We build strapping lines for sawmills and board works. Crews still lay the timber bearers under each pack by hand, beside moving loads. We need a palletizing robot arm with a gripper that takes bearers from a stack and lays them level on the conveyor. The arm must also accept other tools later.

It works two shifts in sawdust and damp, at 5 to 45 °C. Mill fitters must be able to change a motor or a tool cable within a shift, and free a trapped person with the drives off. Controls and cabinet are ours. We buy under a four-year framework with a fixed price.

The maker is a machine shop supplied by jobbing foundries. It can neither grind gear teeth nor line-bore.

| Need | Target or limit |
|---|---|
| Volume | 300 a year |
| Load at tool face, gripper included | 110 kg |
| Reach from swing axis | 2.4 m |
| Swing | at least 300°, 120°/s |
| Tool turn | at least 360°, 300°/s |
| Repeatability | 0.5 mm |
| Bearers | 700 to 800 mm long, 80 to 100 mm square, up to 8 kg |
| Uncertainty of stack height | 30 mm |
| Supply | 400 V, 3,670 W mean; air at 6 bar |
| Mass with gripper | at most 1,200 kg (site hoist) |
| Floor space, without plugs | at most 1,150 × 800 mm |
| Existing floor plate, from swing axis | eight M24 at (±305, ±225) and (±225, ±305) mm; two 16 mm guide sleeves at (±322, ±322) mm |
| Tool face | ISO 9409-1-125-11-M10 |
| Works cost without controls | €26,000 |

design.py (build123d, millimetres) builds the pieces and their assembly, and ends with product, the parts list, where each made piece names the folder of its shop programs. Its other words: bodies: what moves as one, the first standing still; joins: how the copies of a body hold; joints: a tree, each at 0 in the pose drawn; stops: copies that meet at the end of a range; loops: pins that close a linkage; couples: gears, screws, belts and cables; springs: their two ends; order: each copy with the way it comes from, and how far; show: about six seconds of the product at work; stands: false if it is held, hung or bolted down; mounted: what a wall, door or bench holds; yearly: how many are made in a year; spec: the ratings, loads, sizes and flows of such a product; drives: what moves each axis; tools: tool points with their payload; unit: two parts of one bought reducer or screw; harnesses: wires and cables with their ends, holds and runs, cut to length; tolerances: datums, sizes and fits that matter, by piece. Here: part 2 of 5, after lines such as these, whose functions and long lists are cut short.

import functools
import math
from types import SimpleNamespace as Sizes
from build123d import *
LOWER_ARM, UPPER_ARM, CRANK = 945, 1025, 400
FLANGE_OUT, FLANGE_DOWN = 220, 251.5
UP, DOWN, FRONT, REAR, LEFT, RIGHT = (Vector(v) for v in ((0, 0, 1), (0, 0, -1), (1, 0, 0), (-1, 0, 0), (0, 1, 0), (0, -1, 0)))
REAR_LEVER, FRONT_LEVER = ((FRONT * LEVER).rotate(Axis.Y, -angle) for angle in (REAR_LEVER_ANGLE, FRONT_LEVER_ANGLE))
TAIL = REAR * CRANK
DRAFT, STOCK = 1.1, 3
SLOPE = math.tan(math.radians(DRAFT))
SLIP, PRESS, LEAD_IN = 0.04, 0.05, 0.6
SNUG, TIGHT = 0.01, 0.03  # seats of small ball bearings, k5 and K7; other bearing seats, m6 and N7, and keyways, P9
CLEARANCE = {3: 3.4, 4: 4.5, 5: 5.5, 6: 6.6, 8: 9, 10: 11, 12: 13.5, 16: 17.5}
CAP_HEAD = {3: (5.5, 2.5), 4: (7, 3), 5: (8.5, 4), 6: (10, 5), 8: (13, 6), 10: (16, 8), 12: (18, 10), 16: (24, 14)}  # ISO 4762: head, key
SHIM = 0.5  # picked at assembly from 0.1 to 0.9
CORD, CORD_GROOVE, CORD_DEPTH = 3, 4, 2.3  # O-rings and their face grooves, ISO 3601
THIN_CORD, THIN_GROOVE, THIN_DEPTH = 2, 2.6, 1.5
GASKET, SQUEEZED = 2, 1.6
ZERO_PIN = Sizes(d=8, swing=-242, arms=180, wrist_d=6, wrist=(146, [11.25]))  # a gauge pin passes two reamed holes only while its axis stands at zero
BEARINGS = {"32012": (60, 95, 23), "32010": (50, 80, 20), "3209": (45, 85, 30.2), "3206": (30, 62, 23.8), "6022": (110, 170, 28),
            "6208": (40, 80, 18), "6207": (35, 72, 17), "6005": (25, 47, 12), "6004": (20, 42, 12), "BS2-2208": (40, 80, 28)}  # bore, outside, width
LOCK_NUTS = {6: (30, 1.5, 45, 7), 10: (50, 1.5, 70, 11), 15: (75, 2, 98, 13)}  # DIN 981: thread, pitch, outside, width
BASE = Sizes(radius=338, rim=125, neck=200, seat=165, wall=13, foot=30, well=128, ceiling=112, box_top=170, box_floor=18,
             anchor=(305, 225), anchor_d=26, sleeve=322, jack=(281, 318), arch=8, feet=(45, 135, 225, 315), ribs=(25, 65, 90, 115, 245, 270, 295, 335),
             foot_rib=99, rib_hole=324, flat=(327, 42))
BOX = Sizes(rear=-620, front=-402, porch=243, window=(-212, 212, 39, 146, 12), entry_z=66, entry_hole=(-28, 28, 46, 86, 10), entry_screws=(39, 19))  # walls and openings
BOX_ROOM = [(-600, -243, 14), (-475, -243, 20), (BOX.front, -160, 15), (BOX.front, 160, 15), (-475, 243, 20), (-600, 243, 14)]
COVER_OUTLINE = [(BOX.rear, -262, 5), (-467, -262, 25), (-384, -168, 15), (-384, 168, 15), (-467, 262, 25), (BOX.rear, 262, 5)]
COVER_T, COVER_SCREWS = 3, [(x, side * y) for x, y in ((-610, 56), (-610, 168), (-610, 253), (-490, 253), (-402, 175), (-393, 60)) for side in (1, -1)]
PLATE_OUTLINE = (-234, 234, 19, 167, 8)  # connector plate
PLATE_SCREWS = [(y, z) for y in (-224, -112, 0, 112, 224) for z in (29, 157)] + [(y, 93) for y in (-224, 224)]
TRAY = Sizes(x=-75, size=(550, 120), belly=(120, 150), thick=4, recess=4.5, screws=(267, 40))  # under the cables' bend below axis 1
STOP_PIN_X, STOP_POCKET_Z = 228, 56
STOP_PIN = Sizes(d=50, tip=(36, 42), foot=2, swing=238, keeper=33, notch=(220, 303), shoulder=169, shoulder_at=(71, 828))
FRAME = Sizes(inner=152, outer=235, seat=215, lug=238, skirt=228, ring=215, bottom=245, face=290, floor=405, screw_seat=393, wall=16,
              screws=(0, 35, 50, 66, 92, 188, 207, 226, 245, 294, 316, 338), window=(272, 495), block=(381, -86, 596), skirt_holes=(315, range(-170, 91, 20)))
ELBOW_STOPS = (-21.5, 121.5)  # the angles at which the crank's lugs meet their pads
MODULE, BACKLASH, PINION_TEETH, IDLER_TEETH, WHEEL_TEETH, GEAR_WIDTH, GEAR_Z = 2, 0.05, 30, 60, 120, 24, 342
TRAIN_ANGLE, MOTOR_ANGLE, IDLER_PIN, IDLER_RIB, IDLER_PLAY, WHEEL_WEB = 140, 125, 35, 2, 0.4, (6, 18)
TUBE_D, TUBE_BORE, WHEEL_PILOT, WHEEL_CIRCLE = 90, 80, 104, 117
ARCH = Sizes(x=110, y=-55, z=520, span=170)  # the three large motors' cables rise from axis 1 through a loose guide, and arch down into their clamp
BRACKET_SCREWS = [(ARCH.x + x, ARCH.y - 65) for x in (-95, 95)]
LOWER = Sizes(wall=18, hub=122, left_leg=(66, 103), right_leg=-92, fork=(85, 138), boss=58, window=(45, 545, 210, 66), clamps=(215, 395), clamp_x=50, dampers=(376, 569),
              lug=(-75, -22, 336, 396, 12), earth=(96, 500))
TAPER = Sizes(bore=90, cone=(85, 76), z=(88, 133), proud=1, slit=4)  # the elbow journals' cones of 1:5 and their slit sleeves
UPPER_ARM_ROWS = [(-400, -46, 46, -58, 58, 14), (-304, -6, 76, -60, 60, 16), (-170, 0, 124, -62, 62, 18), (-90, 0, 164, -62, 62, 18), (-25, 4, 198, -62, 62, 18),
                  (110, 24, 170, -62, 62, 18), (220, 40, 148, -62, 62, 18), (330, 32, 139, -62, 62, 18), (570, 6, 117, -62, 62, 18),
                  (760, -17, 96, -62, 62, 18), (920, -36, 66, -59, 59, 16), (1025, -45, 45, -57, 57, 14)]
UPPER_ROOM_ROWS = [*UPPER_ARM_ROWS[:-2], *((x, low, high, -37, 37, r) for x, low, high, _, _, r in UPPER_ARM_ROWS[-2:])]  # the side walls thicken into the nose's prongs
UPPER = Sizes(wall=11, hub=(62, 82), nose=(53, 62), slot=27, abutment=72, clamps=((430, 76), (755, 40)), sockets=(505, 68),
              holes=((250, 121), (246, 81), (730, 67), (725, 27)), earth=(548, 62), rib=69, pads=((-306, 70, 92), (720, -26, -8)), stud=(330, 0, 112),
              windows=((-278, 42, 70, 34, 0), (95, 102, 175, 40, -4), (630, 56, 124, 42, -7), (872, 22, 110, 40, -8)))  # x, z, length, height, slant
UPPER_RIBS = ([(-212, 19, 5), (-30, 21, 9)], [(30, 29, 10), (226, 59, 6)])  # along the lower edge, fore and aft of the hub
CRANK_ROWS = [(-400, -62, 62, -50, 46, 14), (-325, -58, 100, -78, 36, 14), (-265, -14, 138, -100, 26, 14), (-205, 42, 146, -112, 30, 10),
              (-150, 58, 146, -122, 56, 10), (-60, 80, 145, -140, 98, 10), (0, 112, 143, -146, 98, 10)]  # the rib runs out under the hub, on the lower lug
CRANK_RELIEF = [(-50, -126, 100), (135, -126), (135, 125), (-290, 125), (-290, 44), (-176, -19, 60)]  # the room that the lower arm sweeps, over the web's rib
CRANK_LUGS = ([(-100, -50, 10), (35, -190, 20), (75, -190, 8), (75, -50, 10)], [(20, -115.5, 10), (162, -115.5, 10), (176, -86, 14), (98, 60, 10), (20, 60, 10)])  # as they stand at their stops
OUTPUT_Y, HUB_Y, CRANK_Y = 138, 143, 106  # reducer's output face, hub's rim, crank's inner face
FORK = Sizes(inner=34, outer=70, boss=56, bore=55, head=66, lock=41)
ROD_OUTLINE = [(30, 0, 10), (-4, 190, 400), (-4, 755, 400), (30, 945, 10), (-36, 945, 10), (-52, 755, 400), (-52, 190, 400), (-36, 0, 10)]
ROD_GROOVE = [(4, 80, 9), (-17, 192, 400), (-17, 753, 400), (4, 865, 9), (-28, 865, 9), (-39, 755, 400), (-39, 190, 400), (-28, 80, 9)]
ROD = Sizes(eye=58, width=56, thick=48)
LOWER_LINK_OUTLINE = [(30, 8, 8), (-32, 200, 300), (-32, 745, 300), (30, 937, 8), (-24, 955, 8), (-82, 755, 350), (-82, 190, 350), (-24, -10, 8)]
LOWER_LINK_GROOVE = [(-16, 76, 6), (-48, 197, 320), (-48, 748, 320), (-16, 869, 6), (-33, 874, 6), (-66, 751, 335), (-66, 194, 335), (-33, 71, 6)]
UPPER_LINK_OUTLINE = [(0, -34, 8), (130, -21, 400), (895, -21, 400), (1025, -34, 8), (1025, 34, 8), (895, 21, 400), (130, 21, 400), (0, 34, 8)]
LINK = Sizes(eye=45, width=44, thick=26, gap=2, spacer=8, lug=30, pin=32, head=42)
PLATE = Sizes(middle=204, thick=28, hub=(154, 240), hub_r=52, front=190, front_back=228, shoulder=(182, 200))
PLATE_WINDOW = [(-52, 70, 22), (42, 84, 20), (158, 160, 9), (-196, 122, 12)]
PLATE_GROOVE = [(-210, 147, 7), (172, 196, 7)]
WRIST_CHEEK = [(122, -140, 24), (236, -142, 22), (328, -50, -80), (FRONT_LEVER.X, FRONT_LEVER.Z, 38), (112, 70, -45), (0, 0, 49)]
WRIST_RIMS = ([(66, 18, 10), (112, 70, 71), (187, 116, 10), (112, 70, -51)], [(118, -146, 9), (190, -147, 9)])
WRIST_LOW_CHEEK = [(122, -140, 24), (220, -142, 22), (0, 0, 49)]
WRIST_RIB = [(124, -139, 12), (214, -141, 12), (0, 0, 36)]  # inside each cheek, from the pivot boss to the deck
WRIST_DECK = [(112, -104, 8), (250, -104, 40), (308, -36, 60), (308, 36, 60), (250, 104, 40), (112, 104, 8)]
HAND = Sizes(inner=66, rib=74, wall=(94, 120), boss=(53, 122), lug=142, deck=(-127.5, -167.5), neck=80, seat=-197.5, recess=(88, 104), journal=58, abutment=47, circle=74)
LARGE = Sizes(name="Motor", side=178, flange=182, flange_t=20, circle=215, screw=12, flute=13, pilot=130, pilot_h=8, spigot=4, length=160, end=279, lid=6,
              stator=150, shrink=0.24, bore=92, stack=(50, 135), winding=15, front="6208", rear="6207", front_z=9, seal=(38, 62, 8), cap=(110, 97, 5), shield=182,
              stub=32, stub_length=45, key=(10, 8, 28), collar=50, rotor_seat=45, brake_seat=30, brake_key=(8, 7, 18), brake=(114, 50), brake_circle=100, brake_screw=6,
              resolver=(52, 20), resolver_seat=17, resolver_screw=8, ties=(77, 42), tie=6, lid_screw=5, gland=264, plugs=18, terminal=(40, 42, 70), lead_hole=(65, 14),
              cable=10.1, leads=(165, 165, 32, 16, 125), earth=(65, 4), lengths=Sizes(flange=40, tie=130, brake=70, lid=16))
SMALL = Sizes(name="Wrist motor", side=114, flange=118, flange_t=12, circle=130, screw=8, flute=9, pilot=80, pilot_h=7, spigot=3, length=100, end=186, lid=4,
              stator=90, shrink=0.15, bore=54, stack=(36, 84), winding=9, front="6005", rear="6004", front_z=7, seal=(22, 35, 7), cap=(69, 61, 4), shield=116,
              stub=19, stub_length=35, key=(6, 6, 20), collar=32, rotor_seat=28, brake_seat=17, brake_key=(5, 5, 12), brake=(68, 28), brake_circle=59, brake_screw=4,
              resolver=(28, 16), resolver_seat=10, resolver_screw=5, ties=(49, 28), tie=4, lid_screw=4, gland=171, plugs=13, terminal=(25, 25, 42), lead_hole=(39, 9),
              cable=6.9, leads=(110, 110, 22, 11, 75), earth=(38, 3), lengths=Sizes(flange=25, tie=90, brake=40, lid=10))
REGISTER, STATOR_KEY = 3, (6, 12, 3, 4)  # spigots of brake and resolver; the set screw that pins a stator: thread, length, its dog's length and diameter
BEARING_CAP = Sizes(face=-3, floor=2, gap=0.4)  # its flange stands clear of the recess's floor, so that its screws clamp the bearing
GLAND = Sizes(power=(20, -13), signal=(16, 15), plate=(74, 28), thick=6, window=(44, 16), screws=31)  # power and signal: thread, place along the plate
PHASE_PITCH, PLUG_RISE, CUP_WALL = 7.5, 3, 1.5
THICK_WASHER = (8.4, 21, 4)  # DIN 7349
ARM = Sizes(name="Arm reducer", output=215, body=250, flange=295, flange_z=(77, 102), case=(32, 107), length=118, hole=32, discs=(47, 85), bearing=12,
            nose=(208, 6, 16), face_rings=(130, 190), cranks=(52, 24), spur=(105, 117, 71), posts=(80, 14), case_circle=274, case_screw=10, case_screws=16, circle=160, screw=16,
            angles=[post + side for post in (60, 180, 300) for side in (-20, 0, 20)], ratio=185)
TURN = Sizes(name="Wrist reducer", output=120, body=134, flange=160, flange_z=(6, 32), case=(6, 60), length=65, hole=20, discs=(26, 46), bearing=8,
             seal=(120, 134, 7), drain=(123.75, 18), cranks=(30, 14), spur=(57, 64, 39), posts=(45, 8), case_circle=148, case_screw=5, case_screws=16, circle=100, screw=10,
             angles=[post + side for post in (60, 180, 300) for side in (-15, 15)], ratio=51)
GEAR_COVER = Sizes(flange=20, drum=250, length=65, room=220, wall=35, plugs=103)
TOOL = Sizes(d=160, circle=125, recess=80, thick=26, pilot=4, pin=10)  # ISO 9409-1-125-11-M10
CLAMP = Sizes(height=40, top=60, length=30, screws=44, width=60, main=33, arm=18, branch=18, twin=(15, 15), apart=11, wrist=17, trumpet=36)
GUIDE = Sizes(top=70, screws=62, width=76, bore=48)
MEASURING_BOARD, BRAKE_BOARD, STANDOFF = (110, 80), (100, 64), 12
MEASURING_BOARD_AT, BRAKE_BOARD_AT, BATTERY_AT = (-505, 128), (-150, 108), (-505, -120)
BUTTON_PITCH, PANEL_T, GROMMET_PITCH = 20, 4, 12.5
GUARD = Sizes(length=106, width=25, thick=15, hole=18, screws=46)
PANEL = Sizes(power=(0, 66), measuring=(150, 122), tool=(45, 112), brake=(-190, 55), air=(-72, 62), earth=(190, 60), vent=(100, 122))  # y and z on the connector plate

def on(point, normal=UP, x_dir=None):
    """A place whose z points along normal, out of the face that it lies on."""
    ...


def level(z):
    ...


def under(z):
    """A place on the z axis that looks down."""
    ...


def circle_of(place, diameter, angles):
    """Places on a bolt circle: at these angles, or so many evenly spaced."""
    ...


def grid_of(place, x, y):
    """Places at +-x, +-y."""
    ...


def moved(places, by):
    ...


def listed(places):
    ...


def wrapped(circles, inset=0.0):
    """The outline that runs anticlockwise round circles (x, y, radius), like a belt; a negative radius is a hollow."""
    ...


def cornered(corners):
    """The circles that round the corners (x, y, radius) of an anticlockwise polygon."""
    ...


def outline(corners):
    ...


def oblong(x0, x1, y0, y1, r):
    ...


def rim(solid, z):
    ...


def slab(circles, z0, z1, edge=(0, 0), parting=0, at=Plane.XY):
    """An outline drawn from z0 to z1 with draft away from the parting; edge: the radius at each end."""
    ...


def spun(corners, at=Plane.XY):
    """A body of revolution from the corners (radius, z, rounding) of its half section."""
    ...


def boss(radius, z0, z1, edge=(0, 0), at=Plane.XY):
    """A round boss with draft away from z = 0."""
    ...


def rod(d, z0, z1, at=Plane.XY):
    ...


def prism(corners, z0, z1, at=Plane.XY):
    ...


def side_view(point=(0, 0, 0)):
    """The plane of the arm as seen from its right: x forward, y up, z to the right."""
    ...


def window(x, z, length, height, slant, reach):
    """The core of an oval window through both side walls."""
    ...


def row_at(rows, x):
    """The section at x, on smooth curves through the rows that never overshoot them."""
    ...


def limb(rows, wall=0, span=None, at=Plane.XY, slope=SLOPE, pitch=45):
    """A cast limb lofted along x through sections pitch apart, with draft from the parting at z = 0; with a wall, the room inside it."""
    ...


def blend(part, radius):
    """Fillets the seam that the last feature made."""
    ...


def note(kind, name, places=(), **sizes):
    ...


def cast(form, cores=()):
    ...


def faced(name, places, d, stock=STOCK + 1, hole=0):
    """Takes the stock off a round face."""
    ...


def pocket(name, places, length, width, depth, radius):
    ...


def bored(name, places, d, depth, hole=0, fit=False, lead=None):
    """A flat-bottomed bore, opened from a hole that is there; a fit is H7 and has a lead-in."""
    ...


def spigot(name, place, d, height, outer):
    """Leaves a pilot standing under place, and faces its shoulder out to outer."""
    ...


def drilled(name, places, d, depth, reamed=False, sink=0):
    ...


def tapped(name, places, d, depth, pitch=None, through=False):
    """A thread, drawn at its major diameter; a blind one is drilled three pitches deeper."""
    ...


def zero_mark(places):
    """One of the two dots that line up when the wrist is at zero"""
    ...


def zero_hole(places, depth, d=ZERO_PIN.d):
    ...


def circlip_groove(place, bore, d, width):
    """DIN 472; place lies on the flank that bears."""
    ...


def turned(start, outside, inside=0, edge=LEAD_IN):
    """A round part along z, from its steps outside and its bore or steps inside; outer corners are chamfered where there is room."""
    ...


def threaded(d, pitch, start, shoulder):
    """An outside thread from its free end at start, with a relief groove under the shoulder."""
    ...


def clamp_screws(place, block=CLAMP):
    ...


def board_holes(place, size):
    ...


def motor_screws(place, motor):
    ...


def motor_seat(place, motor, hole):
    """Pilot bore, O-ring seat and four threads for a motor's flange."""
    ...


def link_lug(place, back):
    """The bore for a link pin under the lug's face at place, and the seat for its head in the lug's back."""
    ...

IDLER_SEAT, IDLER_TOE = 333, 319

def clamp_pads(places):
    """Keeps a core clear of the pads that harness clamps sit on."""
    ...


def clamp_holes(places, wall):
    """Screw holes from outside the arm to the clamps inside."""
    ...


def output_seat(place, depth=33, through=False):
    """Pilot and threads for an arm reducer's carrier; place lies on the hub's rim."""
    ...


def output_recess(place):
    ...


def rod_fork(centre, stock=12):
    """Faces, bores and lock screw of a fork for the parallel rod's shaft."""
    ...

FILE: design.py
def crank_form():
    hub = on((0, 0, 0), LEFT)
    with BuildPart() as part:
        add(limb(CRANK_ROWS, slope=2 * SLOPE))
        relief = prism(CRANK_RELIEF, -CRANK_Y - 1, 0)
        add(side_view() * relief.fillet(4, rim(relief, -CRANK_Y - 1)), mode=Mode.SUBTRACT)
        add([prism(lug, 1 - HUB_Y - STOCK, -CRANK_Y - 3, side_view() * Rot(0, 0, angle)) for lug, angle in zip(CRANK_LUGS, ELBOW_STOPS)])
        add(boss(LOWER.hub - 2, CRANK_Y, HUB_Y + STOCK, (5, 0), hub))
        output_recess(hub * level(HUB_Y))
        add(rod(124, LOWER.left_leg[1] - 30 - STOCK, CRANK_Y + 5, hub))
        add(slab([(-302, 56, 17), (-252, 92, 14)], -110, -14, (0, 8), -110), mode=Mode.SUBTRACT)  # pocket in the knee
        add(slab([(-205, 97, 14), (-150, 103, 12)], -125, -50, (0, 8), -125), mode=Mode.SUBTRACT)  # and in the rib
        add(boss(FORK.boss, -FORK.outer - STOCK, FORK.outer + STOCK, at=side_view(TAIL) * Rot(0, 0, 180)))
    return part.part


def crank_cores():
    slot = prism([(-490, -90, 10), (-352, -90, 10), (-325, -26, 20), (-200, 20, 10), (-200, 110, 10), (-490, 110, 10)], -FORK.inner, FORK.inner)
    slot = side_view() * slot.fillet(9, rim(slot, -FORK.inner) + rim(slot, FORK.inner))
    return [slot, boss(25, -100, 100, at=side_view(TAIL)), rod(64, 40, 180, on((0, 0, 0), LEFT))]


def make_crank():
    bore, _, width = BEARINGS["6022"]
    with BuildPart() as part:
        cast(crank_form(), crank_cores())
        output_seat(on(LEFT * HUB_Y, LEFT, REAR), OUTPUT_Y - CRANK_Y, through=True)
        end = side_view(LEFT * (LOWER.left_leg[1] - 30))
        faced("spigot end", end, 130, hole=60)
        spigot("bearing spigot", end, bore + TIGHT, width, 130)
        rod_fork(TAIL, stock=21)
        zero_hole(on(UP * ZERO_PIN.arms + LEFT * (HUB_Y + STOCK - 1), LEFT), 20)
    return part.part


def bearing_eye(centre, width, bearing, floor, seal, clip):
    """Machines an eye for one double-row bearing: floor is its shoulder's distance behind the middle, seal the bore in that shoulder."""
    _, outside, wide = BEARINGS[bearing]
    for face in (level(width / 2), under(-width / 2)):
        faced("eye", centre * face, outside + 36, hole=seal - 8)
    bored("bearing seat", centre * level(width / 2), outside - TIGHT, width / 2 + floor, hole=seal - 8, fit=True)
    bored("seal seat", centre * under(-width / 2), seal, width / 2 - floor + 0.5, hole=seal - 8, fit=True)
    circlip_groove(centre * level(wide - floor), outside, *clip)


def grooves(groove, half):
    """Gives a bar its I section."""
    add([slab(groove, half - 6, half + 1, (4, 0), half + 1), slab(groove, -half - 1, 6 - half, (0, 4), -half - 1)], mode=Mode.SUBTRACT)


def make_parallel_rod():
    ends = [Pos(0, y, 0) for y in (0, LOWER_ARM)]
    with BuildPart() as form:
        add(slab(cornered(ROD_OUTLINE), -ROD.thick / 2, ROD.thick / 2, (7, 7)))
        grooves(cornered(ROD_GROOVE), ROD.thick / 2)
        add([boss(ROD.eye, -ROD.width / 2 - STOCK, ROD.width / 2 + STOCK, at=end) for end in ends])
        blend(form, 3)
    with BuildPart() as part:
        cast(form.part, [boss(33, -55, 55, at=end) for end in ends])
        for end in ends:
            bearing_eye(end, ROD.width, "3209", BEARINGS["3209"][2] / 2, 72, (88.5, 3.15))
    return part.part


def link(corners, groove, ends):
    """A levelling link of I section with an eye at each end."""
    half = LINK.thick / 2
    with BuildPart() as form:
        add(slab(cornered(corners), -half, half, (5, 5)))
        grooves(groove, half)
        add([boss(LINK.eye, -LINK.width / 2 - STOCK, LINK.width / 2 + STOCK, at=end) for end in ends])
        blend(form, 6)
    with BuildPart() as part:
        cast(form.part, [boss(23, -45, 45, at=end) for end in ends])
        for end in ends:
            bearing_eye(end, LINK.width, "3206", LINK.width / 2 + LINK.gap - LINK.spacer, 52, (65, 2.15))
    return part.part


def make_lower_link():
    return link(LOWER_LINK_OUTLINE, cornered(LOWER_LINK_GROOVE), [Rot(0, 0, -90), Pos(0, LOWER_ARM, 0) * Rot(0, 0, 90)])


def make_upper_link():
    return link(UPPER_LINK_OUTLINE, [(75, 0, 9), (UPPER_ARM - 75, 0, 9)], [Rot(0, 180, 0), Pos(UPPER_ARM, 0, 0)])


# ================================================================ upper arm and elbow plate, about the elbow line
*UPPER_CLAMPS, SOCKET_PAD = [on((x, 48, z), RIGHT, FRONT.rotate(Axis.Y, 7)) for x, z in (*UPPER.clamps, UPPER.sockets)]
UPPER_EARTH = on((UPPER.earth[0], row_at(UPPER_ARM_ROWS, UPPER.earth[0])[4] - UPPER.wall, UPPER.earth[1]), RIGHT, DOWN)


def upper_arm_form():
    with BuildPart() as part:
        add(limb(UPPER_ARM_ROWS, at=side_view(), pitch=35))
        add(boss(UPPER.hub[0] + 1, -UPPER.hub[1] - STOCK, UPPER.hub[1] + STOCK, at=side_view() * Rot(0, 0, -90)))
        add(boss(UPPER.nose[0] + 1, -UPPER.nose[1] - STOCK, UPPER.nose[1] + STOCK, at=side_view(FRONT * UPPER_ARM)))
        add(boss(FORK.boss, -FORK.outer - STOCK, FORK.outer + STOCK, at=side_view(TAIL) * Rot(0, 0, 180)))
        add([slab(rib, -UPPER.rib, UPPER.rib, (3, 3), at=side_view()) for rib in UPPER_RIBS])
        add([slab(cornered(oblong(x - 12, x + 12, z0, z1, 5)), -18, 18, (3, 3), at=side_view()) for x, z0, z1 in UPPER.pads])  # on the tail and under the arm
        add(boss(10, 56, 72, (0, 3), on(UPPER.stud, LEFT)))
    return part.part


def upper_arm_cores():
    with BuildPart() as room:
        add(limb(UPPER_ROOM_ROWS, UPPER.wall, (-342, 955), side_view()))
        add(rod(2 * UPPER.hub[0] - 6, -70, 70, side_view() * Rot(0, 0, -90)), mode=Mode.SUBTRACT)
        clamp_pads([*UPPER_CLAMPS, SOCKET_PAD])
    tail = slab(cornered([(-490, -100, 10), (-200, -100, 10), (-200, 30, 10), (-318, 30, 10), (-345, 110, 10), (-490, 110, 10)]), -FORK.inner, FORK.inner, at=side_view())
    nose = prism(oblong(905, 1120, -UPPER.slot, UPPER.slot, 22), -100, 110)
    top = prism(oblong(695, 815, -34, 34, 22), 60, 140)
    belly = prism(oblong(78, 340, -40, 40, 30), -20, 90)  # cable way
    bores = [boss(radius, -110, 110, at=side_view(FRONT * x)) for x, radius in ((-CRANK, 25), (0, 41), (UPPER_ARM, 34))]
    return [room.part, tail, nose, top, belly, *bores, *(window(*sizes, 90) for sizes in UPPER.windows)]


def make_upper_arm():
    with BuildPart() as part:
        cast(upper_arm_form(), upper_arm_cores())
        for way in (LEFT, RIGHT):
            hub, nose = on(way * UPPER.hub[1], way), on(FRONT * UPPER_ARM + way * UPPER.nose[1], way)
            faced("hub", hub, 130, hole=76)
            bored("elbow seal seat", hub, 100, 10, hole=76, fit=True)
            bored("elbow bearing seat", hub * level(-10), BEARINGS["32012"][1] - TIGHT, BEARINGS["32012"][2], hole=76, fit=True)
            faced("nose", nose, 112, hole=62)
            bored("wrist bearing seat", nose, BEARINGS["BS2-2208"][1] - TIGHT, BEARINGS["BS2-2208"][2], hole=62, fit=True)
            bored("wrist bearing shoulder", nose * level(-BEARINGS["BS2-2208"][2]), UPPER.abutment, 7.5, hole=62)
        rod_fork(TAIL)
        clamp_holes([*UPPER_CLAMPS, SOCKET_PAD], 13)
        tapped("earth screw", UPPER_EARTH * under(-UPPER.wall - 1), 6, UPPER.wall + 2, through=True)
        tapped("holes for equipment", [side_view((x, -63, z)) for x, z in UPPER.holes], 8, UPPER.wall + 2, through=True)
    return part.part


def make_elbow_plate():
    """Drawn as seen from the right, with its middle plane at z = 0."""
    front, rear = Pos(FRONT_LEVER.X, FRONT_LEVER.Z, 0), Pos(REAR_LEVER.X, REAR_LEVER.Z, 0)
    half, (inner, outer) = PLATE.thick / 2, (y - PLATE.middle for y in PLATE.hub)
    with BuildPart() as form:
        add(slab([(0, 0, 42), (FRONT_LEVER.X, FRONT_LEVER.Z, 28), (REAR_LEVER.X, REAR_LEVER.Z, 34)], 2 - half, half, (6, 6)))
        add(Solid.make_loft([level(z) * wrapped(PLATE_WINDOW, -flare) for z, flare in ((-half, 5), (5 - half, 1), (0, 0), (half - 3, 1), (half + 1, 5))], ruled=True), mode=Mode.SUBTRACT)
        add([slab(PLATE_GROOVE, half - 4, half + 1, (3, 0), half + 1), slab(PLATE_GROOVE, 1 - half, 6 - half, (0, 3), 1 - half)], mode=Mode.SUBTRACT)
        add(boss(PLATE.hub_r, inner - STOCK, outer + STOCK, at=Rot(0, 0, -90)))
        blend(form, 10)
        add(boss(38, PLATE.front - PLATE.middle - STOCK, PLATE.front_back - PLATE.middle + STOCK, at=front))
        blend(form, 3)
        add(boss(LINK.eye - 2, -half - 3, FRAME.lug - PLATE.middle + STOCK, (4, 0), rear * Rot(0, 0, 180)))
        blend(form, 3)
    with BuildPart() as part:
        cast(form.part, [boss(35, -80, 70)])
        for face, depth in ((under(inner), PLATE.shoulder[0] - PLATE.hub[0]), (level(outer), PLATE.hub[1] - PLATE.shoulder[1])):
            faced("hub", face, 108, hole=66)
            bored("plate bearing seat", face, BEARINGS["32010"][1] - TIGHT, depth, hole=66, fit=True)
        faced("front lug's back", front * level(PLATE.front_back - PLATE.middle), 80)
        for lug, back in ((front * under(PLATE.front - PLATE.middle), PLATE.front_back - PLATE.front), (rear * level(FRAME.lug - PLATE.middle), 52)):
            faced("link lug", lug, 90)
            link_lug(lug, back)
    return part.part


# ================================================================ wrist housing, about the wrist pivot
WRIST_MOTOR = Pos(FLANGE_OUT, 0, HAND.deck[0]) * Rot(0, 0, -90)
WRIST_LUG = side_view(FRONT_LEVER + RIGHT * HAND.lug)
WRIST_CLAMP = on((114, 0, -147), REAR, DOWN)
WRIST_PLUGS = [on((FLANGE_OUT + 86, 0, -148), FRONT)]


def wrist_form():
    axis = Pos(FLANGE_OUT, 0, 0)
    rib = slab(WRIST_RIB, HAND.rib, HAND.wall[0] + 1, (6, 0), HAND.wall[1], side_view())
    with BuildPart() as part:
        add(slab(WRIST_CHEEK, *HAND.wall, (4, 6), at=side_view()))
        add(slab(WRIST_LOW_CHEEK, -HAND.wall[1], -HAND.wall[0], (6, 4), at=side_view()))
        add([rib, rib.mirror(Plane.XZ)])
        blend(part, 8)
        for way in (LEFT, RIGHT):
            add(boss(HAND.boss[0] + 1, HAND.inner, HAND.boss[1] + STOCK, (3, 0), on((0, 0, 0), way, REAR)))
            blend(part, 3)
        add(boss(LINK.eye - 2, HAND.wall[0] - 3, HAND.lug + STOCK, (4, 0), side_view(FRONT_LEVER) * Rot(0, 0, 90)))
        blend(part, 6)
        add(slab(cornered(WRIST_DECK), HAND.deck[1], HAND.deck[0] + STOCK, (6, 5), HAND.deck[1]))
        blend(part, 6)
        add(boss(HAND.neck + 1, HAND.seat - STOCK, HAND.deck[1] + 5, at=axis))
        blend(part, 4)
        for side in (1, -1):
            add(boss(17, -212, HAND.deck[0] - 4, (6, 6), axis * Pos(4, side * 106, 0)))  # side bosses
        add([slab(band, HAND.wall[1] - 2, HAND.wall[1] + 4, (0, 3), at=side_view()) for band in WRIST_RIMS])
    return part.part


def wrist_cores():
    case = [(0, -230), (TURN.body / 2 - STOCK, -230), (TURN.body / 2 - STOCK, -160, 4), (36, -156), (36, -100), (0, -100)]
    return [spun(case, Pos(FLANGE_OUT, 0, 0)), rod(HAND.journal - 2 * STOCK, -150, 150, side_view())]


def make_wrist_housing():
    seat = Pos(FLANGE_OUT, 0, 0) * under(HAND.seat)
    with BuildPart() as part:
        cast(wrist_form(), wrist_cores())
        for way in (LEFT, RIGHT):
            faced("pivot boss", on(way * HAND.boss[1], way), 112, hole=50)
            bored("journal recess", on(way * HAND.boss[1], way), HAND.recess[0], HAND.boss[1] - HAND.recess[1], hole=50, fit=True)
            tapped("journal screws", circle_of(on(way * HAND.recess[1], way), HAND.circle, 6), 6, 13)
        bored("journal bores", side_view(RIGHT * HAND.recess[1]), HAND.journal, 2 * HAND.recess[1] + 0.5, hole=50, fit=True)
        faced("link lug", WRIST_LUG, 90)
        link_lug(WRIST_LUG, HAND.lug - HAND.wall[0] + 4)
        faced("reducer seat", seat, 166, hole=TURN.body - 8)
        bored("reducer pilot", seat, TURN.body, 31, hole=TURN.body - 8, fit=True)
        tapped("reducer screws", circle_of(seat, TURN.case_circle, TURN.case_screws), TURN.case_screw, 11)
        pocket("motor seat", WRIST_MOTOR * level(STOCK + 1), 122, 122, STOCK + 1, 10)
        motor_seat(WRIST_MOTOR, SMALL, 70)
        faced("oil plug seat", WRIST_PLUGS, 20, stock=5)
        tapped("oil plug", WRIST_PLUGS, 12, 15, 1.5)
        drilled("oil way", WRIST_PLUGS, 8, 56)
        pocket("clamp seat", WRIST_CLAMP * level(4), 60, 70, 4, 10)
        tapped("clamp screws", clamp_screws(WRIST_CLAMP), 6, 13)
        zero_mark(on((FLANGE_OUT + HAND.neck + 1, 0, HAND.seat + 21), FRONT))
    return part.part


# ================================================================ motors
def fluted(motor, side):
    """A motor's section: a square with a flute over each flange screw."""
    screw, edge = motor.circle / 2 / math.sqrt(2), 0.4 * motor.flute
    flat = screw - motor.flute - edge - 1
    corner = [(side / 2 - edge, flat, edge), (screw, screw, -motor.flute), (flat, side / 2 - edge, edge)]
    return [(*tuple(Vector(x, y).rotate(Axis.Z, turn))[:2], r) for turn in (0, 90, 180, 270) for x, y, r in corner]


def brake_back(motor):
    return motor.shield + motor.brake[1]


def brake_screws(place, motor):
    return circle_of(place, motor.brake_circle, (30, 150, 270))


def resolver_screws(place, motor):
    return grid_of(place, motor.resolver[0] / 2 + 5.5, 0)


def terminal_screws(place, motor):
    return grid_of(place * Pos(0, motor.terminal[1] - 4.5, 0), 0.66 * motor.terminal[0], 0)


def earth_screw(place, motor):
    return place * Rot(0, 0, -50) * Pos(0, motor.earth[0], 0)


def phase_terminals(motor):
    """The middle of the upright row of spring terminals for U, V, W and the stator's earth."""
    return on((3.5 - motor.terminal[0], motor.terminal[1], brake_back(motor) + 20), RIGHT, UP)


def bearing_cap_screws(place, motor):
    return circle_of(place, motor.cap[1], 4)


def gland_seat(motor):
    return on((0, STOCK - motor.side / 2, motor.gland), RIGHT)


def stator_key(motor):
    """The place of the set screw's top."""
    return on((0, STATOR_KEY[2] - STATOR_KEY[1] - motor.stator / 2, sum(motor.stack) / 2), RIGHT)


def brake_pilot(motor):
    return BEARINGS[motor.rear][1] - 8


def resolver_top(motor):
    return brake_back(motor) + motor.resolver[1] - 2


def keyways(motor):
    """Place on the shaft's skin and key size (DIN 6885) for the drive end and for the brake."""
    return [(on((motor.stub / 2, 0, 4 + motor.key[2] / 2 - motor.stub_length), FRONT, UP), motor.key),
            (on((motor.brake_seat / 2, 0, motor.shield + 2 + motor.brake_key[2] / 2), FRONT, UP), motor.brake_key)]


def key_depth(key):
    return round(key[1] * 1.2) / 2


def hub_keyway(bore, key, z0, z1):
    top = bore / 2 + key[1] - key_depth(key) + 0.3
    add(prism(oblong(0, top, -key[0] / 2, key[0] / 2, 0), z0, z1), mode=Mode.SUBTRACT)
    note("broached", "keyway", section={"type": "keyway", "w": key[0], "to": top}, span=(z0, z1))


def motor_housing(motor):
    _, bearing, width = BEARINGS[motor.front]
    half, wall, ring_seat = motor.flange / 2, motor.front_z + width + 5, BEARING_CAP.floor + THIN_GROOVE - BEARING_CAP.gap
    with BuildPart() as form:
        add(slab(cornered(oblong(-half, half, -half, half, motor.flange_t)), -STOCK, motor.flange_t, parting=motor.flange_t))
        add(boss(motor.pilot / 2 + STOCK, -motor.pilot_h - STOCK, 0))
        add(slab(fluted(motor, motor.side), motor.flange_t, motor.length + STOCK))
    room, print_r = motor.stator / 2 - 2, motor.seal[0] / 2 + 1
    core = spun([(0, -30), (print_r - 0.5, -30), (print_r, wall), (room, wall, 2), (room, motor.length + STOCK + 1), (room - 1, motor.length + 35), (0, motor.length + 35)])
    with BuildPart() as part:
        cast(form.part, [core])
        faced("pilot", under(-motor.pilot_h), motor.pilot + 10, hole=2 * print_r - 2)
        spigot("pilot and flange", under(-motor.pilot_h), motor.pilot - SLIP, motor.pilot_h, round(motor.flange * 1.4))
        drilled("flange screws", motor_screws(under(0), motor), CLEARANCE[motor.screw], motor.flange_t + 1)
        faced("rear face", level(motor.length), round(motor.side * 1.25), hole=2 * room - 2)
        bored("stator seat", level(motor.length), motor.stator - motor.shrink, motor.length - motor.stack[0], hole=2 * room - 2, fit=True)
        tapped("stator key", on((0, -motor.side / 2, sum(motor.stack) / 2), RIGHT), STATOR_KEY[0], (motor.side - motor.stator) / 2 + 1, through=True)
        bored("cap recess", under(-motor.pilot_h), motor.cap[0] + 1, motor.pilot_h + BEARING_CAP.floor, hole=2 * print_r - 2)
        bored("cap O-ring seat", under(BEARING_CAP.floor), bearing + 2 * THIN_DEPTH, ring_seat - BEARING_CAP.floor, hole=2 * print_r - 2, lead=0.4)
        bored("bearing seat", under(ring_seat), bearing - SNUG, motor.front_z + width - ring_seat, hole=2 * print_r - 2, fit=True, lead=0.3)
        bored("bearing shoulder", under(motor.front_z + width), bearing - 7, 6, hole=2 * print_r - 2)
        tapped("cap screws", bearing_cap_screws(under(BEARING_CAP.floor), motor), motor.cap[2], 12)
        tapped("tie screws", grid_of(level(motor.length), *motor.ties), motor.tie, 3 * motor.tie + 2)
    return part.part


def bearing_cap(motor):
    """Clamps the front bearing's outer ring against its shoulder, and carries the oil seal, which is changed from outside"""
    bearing, flange = BEARINGS[motor.front][1], BEARING_CAP.floor - BEARING_CAP.gap
    with BuildPart() as part:
        turned(BEARING_CAP.face, [(motor.cap[0], flange), (bearing - SLIP, motor.front_z)],
               [(motor.seal[1], BEARING_CAP.face + motor.seal[2]), (motor.seal[0] + 6, motor.front_z - 1), (bearing - 7, motor.front_z)])
        drilled("cap screws", bearing_cap_screws(under(BEARING_CAP.face), motor), CLEARANCE[motor.cap[2]], flange - BEARING_CAP.face + 1)
    return part.part


def shaft_guard(motor):
    """A cup over the resolver and the shaft's end, which keeps the wires off what turns"""
    d, foot, ceiling = motor.resolver[0], brake_back(motor) + 4, resolver_top(motor) + motor.resolver_screw + 0.5
    with BuildPart() as part:
        turned(foot, [(d + 18, foot + CUP_WALL), (d + 2 + 2 * CUP_WALL, ceiling + CUP_WALL)], [(d + 2, ceiling), (0, ceiling + CUP_WALL)])
        drilled("resolver screws", resolver_screws(under(foot), motor), CLEARANCE[3], CUP_WALL + 0.5)
        drilled("hole for the resolver's leads", on((0, d / 2 + 1 + CUP_WALL, foot + 8), LEFT), 11, 4)
    return part.part


def brake_housing(motor):
    _, bearing, width = BEARINGS[motor.rear]
    front, hole, half = motor.length - motor.spigot, brake_pilot(motor) - 4, (motor.end - motor.length) / 2 + 1
    with BuildPart() as form:
        add(slab(fluted(motor, motor.side - 1), motor.length - STOCK, motor.end + STOCK, parting=motor.end + STOCK))
        add(boss(motor.stator / 2 + STOCK, -motor.spigot - STOCK, 0, at=level(motor.length)))
    core = spun([(0, front - 30), (hole / 2 - 0.5, front - 30), (hole / 2, motor.shield + 2), (motor.stator / 2, motor.shield + 2, 3),
                 (motor.stator / 2 + 1, motor.end + STOCK + 1), (motor.stator / 2, motor.end + 35), (0, motor.end + 35)])
    with BuildPart() as part:
        cast(form.part, [core])
        faced("pilot", under(front), motor.stator + 10, hole=hole - 4)
        spigot("pilot and joint face", under(front), motor.stator - motor.shrink - SLIP / 2, motor.spigot, round(motor.side * 1.25))
        bored("bearing seat", under(front), bearing, motor.spigot + width - 0.5, hole=hole - 4, fit=True)
        bored("brake pilot", under(motor.length + width - 0.5), brake_pilot(motor), motor.shield + 3.5 - motor.length - width, hole=hole - 4, fit=True, lead=0)
        tapped("brake screws", moved(brake_screws(level(front), motor), under(0)), motor.brake_screw, motor.shield + 2 - front, through=True)
        tapped("earth screw", earth_screw(level(front), motor) * under(0), motor.earth[1], motor.shield + 2 - front, through=True)
        drilled("lead hole", Pos(0, motor.lead_hole[0], 0) * under(front), motor.lead_hole[1], motor.shield + 4 - front)
        faced("lid seat", level(motor.end), round(motor.side * 1.25), hole=motor.stator - 2)
        bored("lid O-ring seat", level(motor.end), motor.stator + 4 + 2 * CORD, CORD_DEPTH, hole=motor.stator - 2)
        faced("brake seat", level(motor.shield), motor.stator - 7, stock=3, hole=hole - 4)
        drilled("tie screws", grid_of(under(motor.length), *motor.ties) + grid_of(level(motor.end), *motor.ties), CLEARANCE[motor.tie], half)
        bored("tie screw heads", grid_of(level(motor.end), *motor.ties), CAP_HEAD[motor.tie][0] + 1, motor.tie + 1)
        tapped("lid screws", grid_of(level(motor.end), *motor.ties[::-1]), motor.lid_screw, 2 * motor.lid_screw + 1)
        pocket("gland plate seat", gland_seat(motor) * level(STOCK), GLAND.plate[0] + 2, GLAND.plate[1] + 4, STOCK, 5)
        pocket("window for the plugs", gland_seat(motor), *GLAND.window, 16, 5)
        tapped("gland plate screws", grid_of(gland_seat(motor), GLAND.screws, 0), 4, 10)
    return part.part


def plate(face, thickness):
    """A flat blank from its outline with the holes that are cut with it."""
    extrude(face, thickness, dir=UP)
    note("blank", "blank", face=face, thickness=thickness, radius=None)


def pierced(face, places, d):
    return face.cut(*(place * Face(Wire.make_circle(d / 2)) for place in listed(places))).face()


def gasket(outside, window, places, d):
    """A flat rubber frame"""
    with BuildPart() as part:
        plate(pierced(outline(outside).cut(outline(window)).face(), places, d), GASKET)
        note("die", "die", outside=outside, window=window, holes=listed(places), d=d)
    return part.part


def centred(size, r):
    return oblong(-size[0] / 2, size[0] / 2, -size[1] / 2, size[1] / 2, r)


def make_gland_gasket():
    return gasket(centred(GLAND.plate, 5), centred(GLAND.window, 5), grid_of(Pos(), GLAND.screws, 0), CLEARANCE[4])

def make_gland_plate():
    """Stays on the harness when a motor is changed."""
    with BuildPart() as part:
        plate(outline(centred(GLAND.plate, 5)), GLAND.thick)
        drilled("plate screws", grid_of(level(GLAND.thick), GLAND.screws, 0), CLEARANCE[4], GLAND.thick + 1)
        for thread, x in (GLAND.power, GLAND.signal):
            tapped("cable gland", Pos(x, 0, GLAND.thick), thread, GLAND.thick, 1.5, through=True)
    return part.part


def motor_lid(motor):
    with BuildPart() as part:
        plate(pierced(Face(wrapped(fluted(motor, motor.side - 2))), grid_of(Pos(), *motor.ties[::-1]), CLEARANCE[motor.lid_screw]), motor.lid)
        if motor is SMALL:
            bored("round panel", level(motor.lid), 70, 0.8)
    return part.part


def motor_shaft(motor):
    (front, _, front_w), (rear, _, rear_w) = BEARINGS[motor.front], BEARINGS[motor.rear]
    with BuildPart() as part:
        turned(-motor.stub_length, [(motor.stub - SLIP / 2, -motor.pilot_h - 2), (motor.seal[0], motor.front_z), (front + SNUG, motor.front_z + front_w), (motor.collar, motor.stack[0]),
                                    (motor.rotor_seat + PRESS, motor.length - 2), (rear + SNUG, motor.length - 2 + rear_w), (motor.brake_seat, brake_back(motor) + 2),
                                    (motor.resolver_seat - SNUG, resolver_top(motor) - 0.5)])
        tapped("resolver screw", level(resolver_top(motor) - 0.5), motor.resolver_screw, 2 * motor.resolver_screw + 1)
        tapped("gear screw", under(-motor.stub_length), motor.tie + 2, 20)
        for place, key in keyways(motor):
            pocket("keyway", place, key[2], key[0] - TIGHT, key_depth(key), (key[0] - TIGHT) / 2)
    return part.part


def make_motor_housing():
    return motor_housing(LARGE)


def make_motor_brake_housing():
    return brake_housing(LARGE)


def make_motor_bearing_cap():
    return bearing_cap(LARGE)


def make_motor_shaft_guard():
    return shaft_guard(LARGE)


def make_motor_lid():
    return motor_lid(LARGE)


def make_motor_shaft():
    return motor_shaft(LARGE)


def make_wrist_motor_housing():
    return motor_housing(SMALL)


def make_wrist_motor_brake_housing():
    return brake_housing(SMALL)


def make_wrist_motor_bearing_cap():
    return bearing_cap(SMALL)


def make_wrist_motor_shaft_guard():
    return shaft_guard(SMALL)


def make_wrist_motor_lid():
    return motor_lid(SMALL)


def make_wrist_motor_shaft():
    return motor_shaft(SMALL)


COVER_PLUGS = grid_of(level(GEAR_COVER.length), 0, GEAR_COVER.plugs)


def make_gear_cover():
    end, flange, ceiling = GEAR_COVER.length, GEAR_COVER.flange + STOCK, GEAR_COVER.length - GEAR_COVER.wall - STOCK
    rim_r, drum_r, room_r, bore_r = ARM.flange / 2 + 1.5, GEAR_COVER.drum / 2 + STOCK, GEAR_COVER.room / 2 - STOCK, LARGE.pilot / 2 - STOCK
    with BuildPart() as part:
        note("cast", "casting", form=spun([(0, -STOCK), (rim_r + 0.5, -STOCK), (rim_r, flange), (drum_r + 1, flange, 3), (drum_r, end + STOCK), (0, end + STOCK)]),
             cores=[spun([(0, -30), (room_r, -30), (room_r, ceiling, 3), (bore_r, ceiling), (bore_r, end + 30), (0, end + 30)])])
        turned(0, [(ARM.flange, GEAR_COVER.flange), (GEAR_COVER.drum, end)],
               [(ARM.body, 6), (GEAR_COVER.room, end - GEAR_COVER.wall), (LARGE.pilot, end - CORD_DEPTH), (LARGE.pilot + 2 * CORD_GROOVE, end)], edge=1)
        drilled("cover screws", circle_of(level(GEAR_COVER.flange), ARM.case_circle, ARM.case_screws), CLEARANCE[ARM.case_screw], GEAR_COVER.flange + 1)
        tapped("motor screws", motor_screws(level(end), LARGE), LARGE.screw, 23)
        tapped("oil plugs", COVER_PLUGS, 12, GEAR_COVER.wall, 1.5, through=True)
    return part.part


# ================================================================ swing gears
def teeth(count, z0, z1):
    """Cuts involute teeth of 20 degrees; the first stands on +x.
    They are finish-hobbed on the ground bore to grade 7, in steel that is already hardened and tempered, and never quenched; in place of ground flanks"""
    pitch = MODULE * count / 2
    base, root, tip = pitch * math.cos(math.radians(20)), pitch - 1.25 * MODULE, pitch + MODULE
    roll = lambda r: math.degrees(math.tan(math.acos(base / r)) - math.acos(base / r))
    foot = max(base, root + 0.6)
    flank = [(r, 90 / count - math.degrees(BACKLASH / 2 / pitch) + roll(pitch) - roll(r)) for r in (foot + (tip + 0.1 - foot) * k / 2 for k in range(3))]
    heel = (root, flank[0][1] + math.degrees(0.5 / root))
    edges = []
    for k in range(count):
        spot = lambda r, angle: Vector(r, 0, z0).rotate(Axis.Z, 360 * k / count + angle)
        rising, falling = [spot(r, -half) for r, half in flank], [spot(r, half) for r, half in flank[::-1]]
        edges += [Edge.make_line(spot(heel[0], -heel[1]), rising[0]), Edge.make_three_point_arc(*rising), Edge.make_line(rising[-1], falling[0]), Edge.make_three_point_arc(*falling),
                  Edge.make_line(falling[-1], spot(*heel)), Edge.make_line(spot(*heel), spot(root, 360 / count - heel[1]))]
    extrude(Face(level(z0) * Wire.make_circle(tip + 1), [Wire(edges)]), z1 - z0, dir=UP, mode=Mode.SUBTRACT)
    note("teeth", "teeth", count=count, span=(z0, z1))


PINION_END = GEAR_Z - 1 - FRAME.floor


def make_swing_pinion():
    """In the swing motor's coordinates."""
    hub = -LARGE.pilot_h - 2
    with BuildPart() as part:
        turned(PINION_END, [(MODULE * (PINION_TEETH + 2), PINION_END + GEAR_WIDTH + 2), (52, hub)], LARGE.stub)
        hub_keyway(LARGE.stub, LARGE.key, PINION_END, hub)
        teeth(PINION_TEETH, PINION_END, PINION_END + GEAR_WIDTH + 2)
    return part.part


def make_pinion_washer():
    with BuildPart() as part:
        turned(0, [(44, 4)], CLEARANCE[8])
    return part.part


IDLER_WIDTH, IDLER_Z = GEAR_WIDTH + IDLER_RIB, GEAR_Z - IDLER_RIB / 2


def make_swing_idler():
    _, outside, width = BEARINGS["6005"]
    with BuildPart() as part:
        turned(0, [(MODULE * (IDLER_TEETH + 2), IDLER_WIDTH)], [(outside - SNUG, width), (outside - 5, width + IDLER_RIB), (outside - SNUG, IDLER_WIDTH)])
        teeth(IDLER_TEETH, 0, IDLER_WIDTH)
    return part.part


def make_swing_wheel():
    with BuildPart() as part:
        turned(0, [(MODULE * (WHEEL_TEETH + 2), GEAR_WIDTH)], [(210, WHEEL_WEB[0]), (WHEEL_PILOT, WHEEL_WEB[1]), (210, GEAR_WIDTH)])
        drilled("wheel screws", circle_of(under(WHEEL_WEB[0]), WHEEL_CIRCLE, 8), CLEARANCE[6], WHEEL_WEB[1] - WHEEL_WEB[0] + 1)
        teeth(WHEEL_TEETH, 0, GEAR_WIDTH)
    return part.part


def make_idler_pin():
    """Pressed in until its toe meets the floor of its bore; the shoulder then stands clear of the bearings."""
    with BuildPart() as part:
        turned(IDLER_TOE - IDLER_Z, [(BEARINGS["6005"][0] - SLIP / 2, IDLER_WIDTH + IDLER_PLAY), (32, IDLER_WIDTH + 3), (IDLER_PIN + PRESS, FRAME.floor - IDLER_Z - 0.5)])
        tapped("puller thread", level(FRAME.floor - IDLER_Z - 0.5), 12, 18)
    return part.part


def make_idler_spacer():
    with BuildPart() as part:
        turned(IDLER_SEAT - IDLER_Z, [(32, 0)], BEARINGS["6005"][0] + 0.2)
    return part.part


def make_cable_tube():
    with BuildPart() as part:
        turned(BASE.well - 13, [(TUBE_D - SLIP, BASE.well), (TUBE_D - 0.1, FRAME.floor - 1)], TUBE_BORE, edge=1)
    return part.part


def stop_pin(start, seat, end):
    """seat: its diameter, and where it ends. The tip carries a sleeve."""
    turned(start, [seat, (STOP_PIN.d - 0.8, end - STOP_PIN.tip[1]), (STOP_PIN.tip[0], end)], edge=1)
    tapped("puller thread", level(end), 16, 24)


def make_stop_pin():
    """It bends in a crash and is then changed: it slips into its seat, and a washer in its slot keeps it there."""
    with BuildPart() as part:
        stop_pin(STOP_PIN.foot, (STOP_PIN.d - SLIP, STOP_POCKET_Z + 12), STOP_PIN.swing)
        pocket("keeper slot", on((STOP_PIN.d / 2, 0, STOP_POCKET_Z + THICK_WASHER[2] / 2), FRONT), 32, 4.2, 3, 2.1)
    return part.part


def make_shoulder_stop_pin():
    with BuildPart() as part:
        stop_pin(0, (STOP_PIN.d + PRESS, FRAME.outer - FRAME.inner), STOP_PIN.shoulder)
    return part.part


# ================================================================ pivots; z is the distance from the arm's middle plane
TIE_NUT_Z, RING_NUT_Z, RING_NUT = 100, LOWER.fork[1] + TAPER.proud, LOCK_NUTS[15]
ELBOW_BEARING_Z, WRIST_BEARING_Z, JOURNAL_TOP = UPPER.hub[1] - 10, UPPER.nose[1], HAND.recess[1] + SHIM + 6
CAP_PRESS, ELBOW_CAP_D = 0.08, 110


def elbow_journal(*extension):
    bore, _, width = BEARINGS["32012"]
    shoulder, end = TAPER.z[1], RING_NUT_Z + RING_NUT[3]
    steps = [(bore + TIGHT, ELBOW_BEARING_Z), (80 - SLIP, LOWER.fork[0]), (TAPER.cone[0], TAPER.z[0]), (TAPER.cone, shoulder), (RING_NUT[0], end), *extension]
    turned(ELBOW_BEARING_Z - width, steps, [(CLEARANCE[16], TIE_NUT_Z), (36, steps[-1][1])])
    threaded(*RING_NUT[:2], end, shoulder)


def make_left_elbow_journal():
    with BuildPart() as part:
        elbow_journal()
    return part.part


def make_right_elbow_journal():
    """Goes on to carry the elbow plate."""
    bore, _, width = BEARINGS["32010"]
    with BuildPart() as part:
        elbow_journal((HAND.journal, PLATE.shoulder[0] - width), (bore, PLATE.hub[1] - 7))
        threaded(bore, 1.5, PLATE.hub[1] - 7, PLATE.shoulder[1] + width - 3)
    return part.part


def make_elbow_spacer():
    """The tie rod draws both journals hard against it. Its length sets the bearings' preload: it is faced 0.03 shorter than the gap measured between the seated journals."""
    bore, _, width = BEARINGS["32012"]
    with BuildPart() as part:
        turned(width - ELBOW_BEARING_Z, [(bore - 2, ELBOW_BEARING_Z - width)], CLEARANCE[16])
    return part.part


def make_taper_sleeve():
    """The ring nut wedges it between its journal's cone and the fork's bore, which leaves no play and pulls on neither fork nor bearings."""
    large, small = (d - SNUG for d in TAPER.cone)
    with BuildPart() as part:
        turned(TAPER.z[0], [(TAPER.bore + TIGHT, RING_NUT_Z)], [((large, small), TAPER.z[1]), (small, RING_NUT_Z)])
        tapped("puller threads", circle_of(level(RING_NUT_Z), (TAPER.bore + TAPER.cone[1]) / 2 + 1, (60, 180, 300)), 4, 6)
        pocket("slit", on((TAPER.bore / 2 + 1, 0, (TAPER.z[0] + RING_NUT_Z) / 2), FRONT, UP), 64, TAPER.slit, 9, TAPER.slit / 2)
    return part.part


def make_wrist_journal():
    """Carries a sealed spherical roller bearing, which follows the cheek as that flexes, and does not spread the two forks."""
    bore, _, width = BEARINGS["BS2-2208"]
    steps = [(bore + TIGHT, WRIST_BEARING_Z), (HAND.abutment, HAND.inner - 2), (HAND.journal - SLIP, HAND.recess[1] + SHIM), (HAND.recess[0] - 2, JOURNAL_TOP)]
    with BuildPart() as part:
        turned(WRIST_BEARING_Z - width, steps, 25)
        drilled("journal screws", circle_of(level(JOURNAL_TOP), HAND.circle, 6), CLEARANCE[6], 7)
    return part.part


def make_wrist_shim():
    """Picked so that the wrist has no end play and its cheeks are not sprung."""
    disc = pierced(Face(Wire.make_circle(HAND.recess[0] / 2 - 1)), Pos(), HAND.journal + 1)
    with BuildPart() as part:
        plate(pierced(disc, circle_of(Pos(), HAND.circle, 6), 7), SHIM)
    return part.part


def make_rod_shaft():
    bore, _, width = BEARINGS["3209"]
    with BuildPart() as part:
        turned(-40, [(bore + SNUG, width / 2), (FORK.bore - SLIP, FORK.outer - 5), (FORK.head, FORK.outer)])
        tapped("sleeve screw", under(-40), 12, 26)
        tapped("puller thread", level(FORK.outer), 16, 24)
    return part.part


def make_rod_sleeve():
    bore, _, width = BEARINGS["3209"]
    with BuildPart() as part:
        turned(-FORK.outer, [(FORK.bore - SLIP, -width / 2)], [(20, 13 - FORK.outer), (CLEARANCE[12], -42), (bore + 0.1, -width / 2)])
    return part.part


def make_link_pin():
    """z from the lug's face."""
    bore, _, width = BEARINGS["3206"]
    with BuildPart() as part:
        turned(-LINK.lug - 6, [(LINK.head, -LINK.lug), (LINK.pin + PRESS, -0.5), (bore, 40.5)])
        threaded(bore, 1.5, 40.5, LINK.spacer + width - 2.8)
        tapped("puller thread", under(-LINK.lug - 6), 12, 18)
    return part.part


def make_link_spacer():
    with BuildPart() as part:
        turned(0, [(40, LINK.spacer)], BEARINGS["3206"][0] + 0.1)
    return part.part


def cap(bore, d, thick, dimple=0):
    """A plain cap whose plug is pressed into a bore; z from the face that it covers."""
    with BuildPart() as part:
        turned(-4.5, [(bore + CAP_PRESS, 0), (d, thick)], edge=1)
        if dimple:
            drilled("dimple", level(thick), dimple, 0.5)
    return part.part


def make_link_cap():
    return cap(BEARINGS["3206"][1] - TIGHT, 2 * LINK.eye - 4, 3, dimple=8)


def make_plate_cap():
    return cap(BEARINGS["32010"][1] - TIGHT, 2 * PLATE.hub_r - 2, 5)


def make_wrist_cap():
    return cap(HAND.recess[0], 2 * HAND.boss[0] - 2, 3)


CAP_SCREWS = [place * on(UP * 6, FRONT) for place in circle_of(Pos(), ELBOW_CAP_D, (45, 165, 285))]


def make_elbow_cap():
    """Three set screws hold it on the left ring nut"""
    with BuildPart() as part:
        turned(0, [(ELBOW_CAP_D, 20), (84, 30), (26, 35)], [(RING_NUT[2] + 0.3, RING_NUT[3]), (RING_NUT[2] - 8, 16), (72, 26), (0, 35)], edge=1.5)
        tapped("set screws", CAP_SCREWS, 5, 6.5, through=True)
    return part.part


TOOL_SCREWS = [angle for angle in range(30, 360, 30)]


def make_tool_flange():
    """ISO 9409-1-125-11-M10; its face is z = 0."""
    with BuildPart() as part:
        turned(0, [(TOOL.d, TOOL.thick)], [(TOOL.recess, 8), (0, TOOL.thick - TOOL.pilot), (TURN.output, TOOL.thick)])
        tapped("tool screws", circle_of(under(0), TOOL.circle, TOOL_SCREWS), 10, 16)
        drilled("pin hole", circle_of(under(0), TOOL.circle, [0]), TOOL.pin, 12, reamed=True)
        screws = moved(circle_of(Pos(), TURN.circle, TURN.angles), under(0))
        bored("reducer screw heads", screws, 17, 13)
        drilled("reducer screws", screws, CLEARANCE[TURN.screw], TOOL.thick - TOOL.pilot + 0.5)
        zero_hole(circle_of(under(0), *ZERO_PIN.wrist), TOOL.thick + 1, ZERO_PIN.wrist_d)
        zero_mark(on((TOOL.d / 2, 0, TOOL.thick - 6), FRONT))
    return part.part


# ================================================================ sheet metal on base and frame
def angle_bracket(flat, thick, radius):
    """A blank folded up by a right angle; the middle of the bend lies on the blank's y axis, and what lies at -x stays flat."""
    half = math.pi / 4 * (radius + 0.38 * thick)
    box = flat.bounding_box()
    foot, leg = (flat.split(Plane.YZ.offset(side * half), keep) for side, keep in ((-1, Keep.BOTTOM), (1, Keep.TOP)))
    extrude(foot, thick, dir=UP)
    revolve(Plane.YZ.offset(-half) * outline(oblong(box.min.Y, box.max.Y, 0, thick, 0)), Axis((-half, 0, radius + thick), RIGHT), 90)
    extrude(Pos(radius + thick - half, 0, radius + thick - half) * Rot(0, -90, 0) * leg, thick, dir=REAR)
    note("blank", "blank", face=flat, thickness=thick, radius=radius)


SETBACK = 2 * PANEL_T - math.pi / 4 * 1.38 * PANEL_T  # from the bend line to the outside of the leg, in 4 mm sheet bent at a radius of 4


def on_leg(y, z):
    """A place on the outside of a bracket's leg."""
    return on((SETBACK, y, z), FRONT)


def on_panel(y, z):
    return on((PLATE_X, y, z), REAR)


def behind_panel(y, z):
    return on((PLATE_X + PANEL_T, y, z), FRONT)


PLATE_X = BOX.rear - SQUEEZED - PANEL_T
PLATE_SEAT = on((BOX.rear, 0, 0), REAR, RIGHT)
BUTTONS = [(BRAKE_BOARD_AT[0] + BUTTON_PITCH * (k - 1.5), BRAKE_BOARD_AT[1] + 12) for k in range(4)]
GUARD_AT = (BRAKE_BOARD_AT[0], BUTTONS[0][1])
POWER_SCREWS = (41.5, 16)  # Han 10 B bulkhead housing


def make_connector_plate():
    """Drawn as seen from the rear."""
    outside = lambda y, z: Pos(-y, z, PANEL_T)
    with BuildSketch() as blank:
        add(outline(oblong(*PLATE_OUTLINE)))
        with Locations((-PANEL.power[0], PANEL.power[1])):
            RectangleRounded(66, 36, 3, mode=Mode.SUBTRACT)
        with Locations(*PLATE_SCREWS):
            Circle(CLEARANCE[6] / 2, mode=Mode.SUBTRACT)
    with BuildPart() as part:
        plate(blank.face(), PANEL_T)
        tapped("sockets", [outside(*spot) for spot in (PANEL.measuring, PANEL.tool, PANEL.brake, PANEL.air)], 16, PANEL_T, 1.5, through=True)
        tapped("buttons and vent", [outside(*spot) for spot in (*BUTTONS, PANEL.vent)], 12, PANEL_T, 1, through=True)
        tapped("earth screw", outside(*PANEL.earth), 6, PANEL_T, through=True)
        tapped("power connector", grid_of(outside(*PANEL.power), *POWER_SCREWS), 4, PANEL_T, through=True)
        tapped("button guard", grid_of(outside(*GUARD_AT), GUARD.screws, 0), 4, PANEL_T, through=True)
        tapped("board posts", board_holes(outside(*BRAKE_BOARD_AT), BRAKE_BOARD), 3, PANEL_T, through=True)
    return part.part


def make_button_guard():
    """Each brake release button lies 6 deep in a well of its own, where only a fingertip reaches it (ISO 10218-1)"""
    with BuildPart() as part:
        bar(-GUARD.width / 2, GUARD.width / 2, -GUARD.length / 2, GUARD.length / 2, 0, GUARD.thick)
        drilled("button wells", [Pos(0, y - GUARD_AT[0], GUARD.thick) for y, _ in BUTTONS], GUARD.hole, GUARD.thick + 1, sink=GUARD.hole + 1)
        drilled("guard screws", grid_of(level(GUARD.thick), 0, GUARD.screws), CLEARANCE[4], GUARD.thick + 1)
    return part.part


def make_plate_gasket():
    return gasket(oblong(*PLATE_OUTLINE), oblong(*BOX.window), [Pos(*spot) for spot in PLATE_SCREWS], CLEARANCE[6])


def make_cover_gasket():
    return gasket(COVER_OUTLINE, BOX_ROOM, [Pos(*spot) for spot in COVER_SCREWS], CLEARANCE[6])


def make_base_cover():
    with BuildPart() as part:
        plate(pierced(outline(COVER_OUTLINE), [Pos(*spot) for spot in COVER_SCREWS], CLEARANCE[6]), COVER_T)
    return part.part


def make_cable_tray():
    """Bears the cables that hang in axis 1, and keeps them off the floor."""
    (end, neck), (belly, wide) = (size / 2 for size in TRAY.size), TRAY.belly
    edge = [(end, neck), (end - 50, neck), (belly, wide), (-belly, wide), (50 - end, neck), (-end, neck)]
    with BuildPart() as part:
        plate(outline([(side * x, side * y, 10) for side in (1, -1) for x, y in edge]), TRAY.thick)
        drilled("tray screws", grid_of(level(TRAY.thick), *TRAY.screws), CLEARANCE[5], TRAY.thick + 1, sink=11.2)
    return part.part


CABLE_BRACKET = Pos(ARCH.x, ARCH.y - CLAMP.height - SETBACK, FRAME.floor) * Rot(0, 0, 90)
BRACKET_CLAMP, BRACKET_GUIDE = (on((SETBACK, side * ARCH.span / 2, ARCH.z - FRAME.floor), FRONT, UP) for side in (-1, 1))


def make_cable_bracket():
    holes = [CABLE_BRACKET.inverse() * Pos(*spot, FRAME.floor) for spot in BRACKET_SCREWS]
    flat = oblong(-33, BRACKET_CLAMP.position.Z + 14, -(ARCH.span + CLAMP.width) / 2, (ARCH.span + GUIDE.width) / 2, 10)
    with BuildPart() as part:
        angle_bracket(pierced(outline(flat), holes, CLEARANCE[6]), PANEL_T, PANEL_T)
        drilled("clamp screws", clamp_screws(BRACKET_CLAMP) + clamp_screws(BRACKET_GUIDE, GUIDE), CLEARANCE[6], PANEL_T + 1)
    return part.part
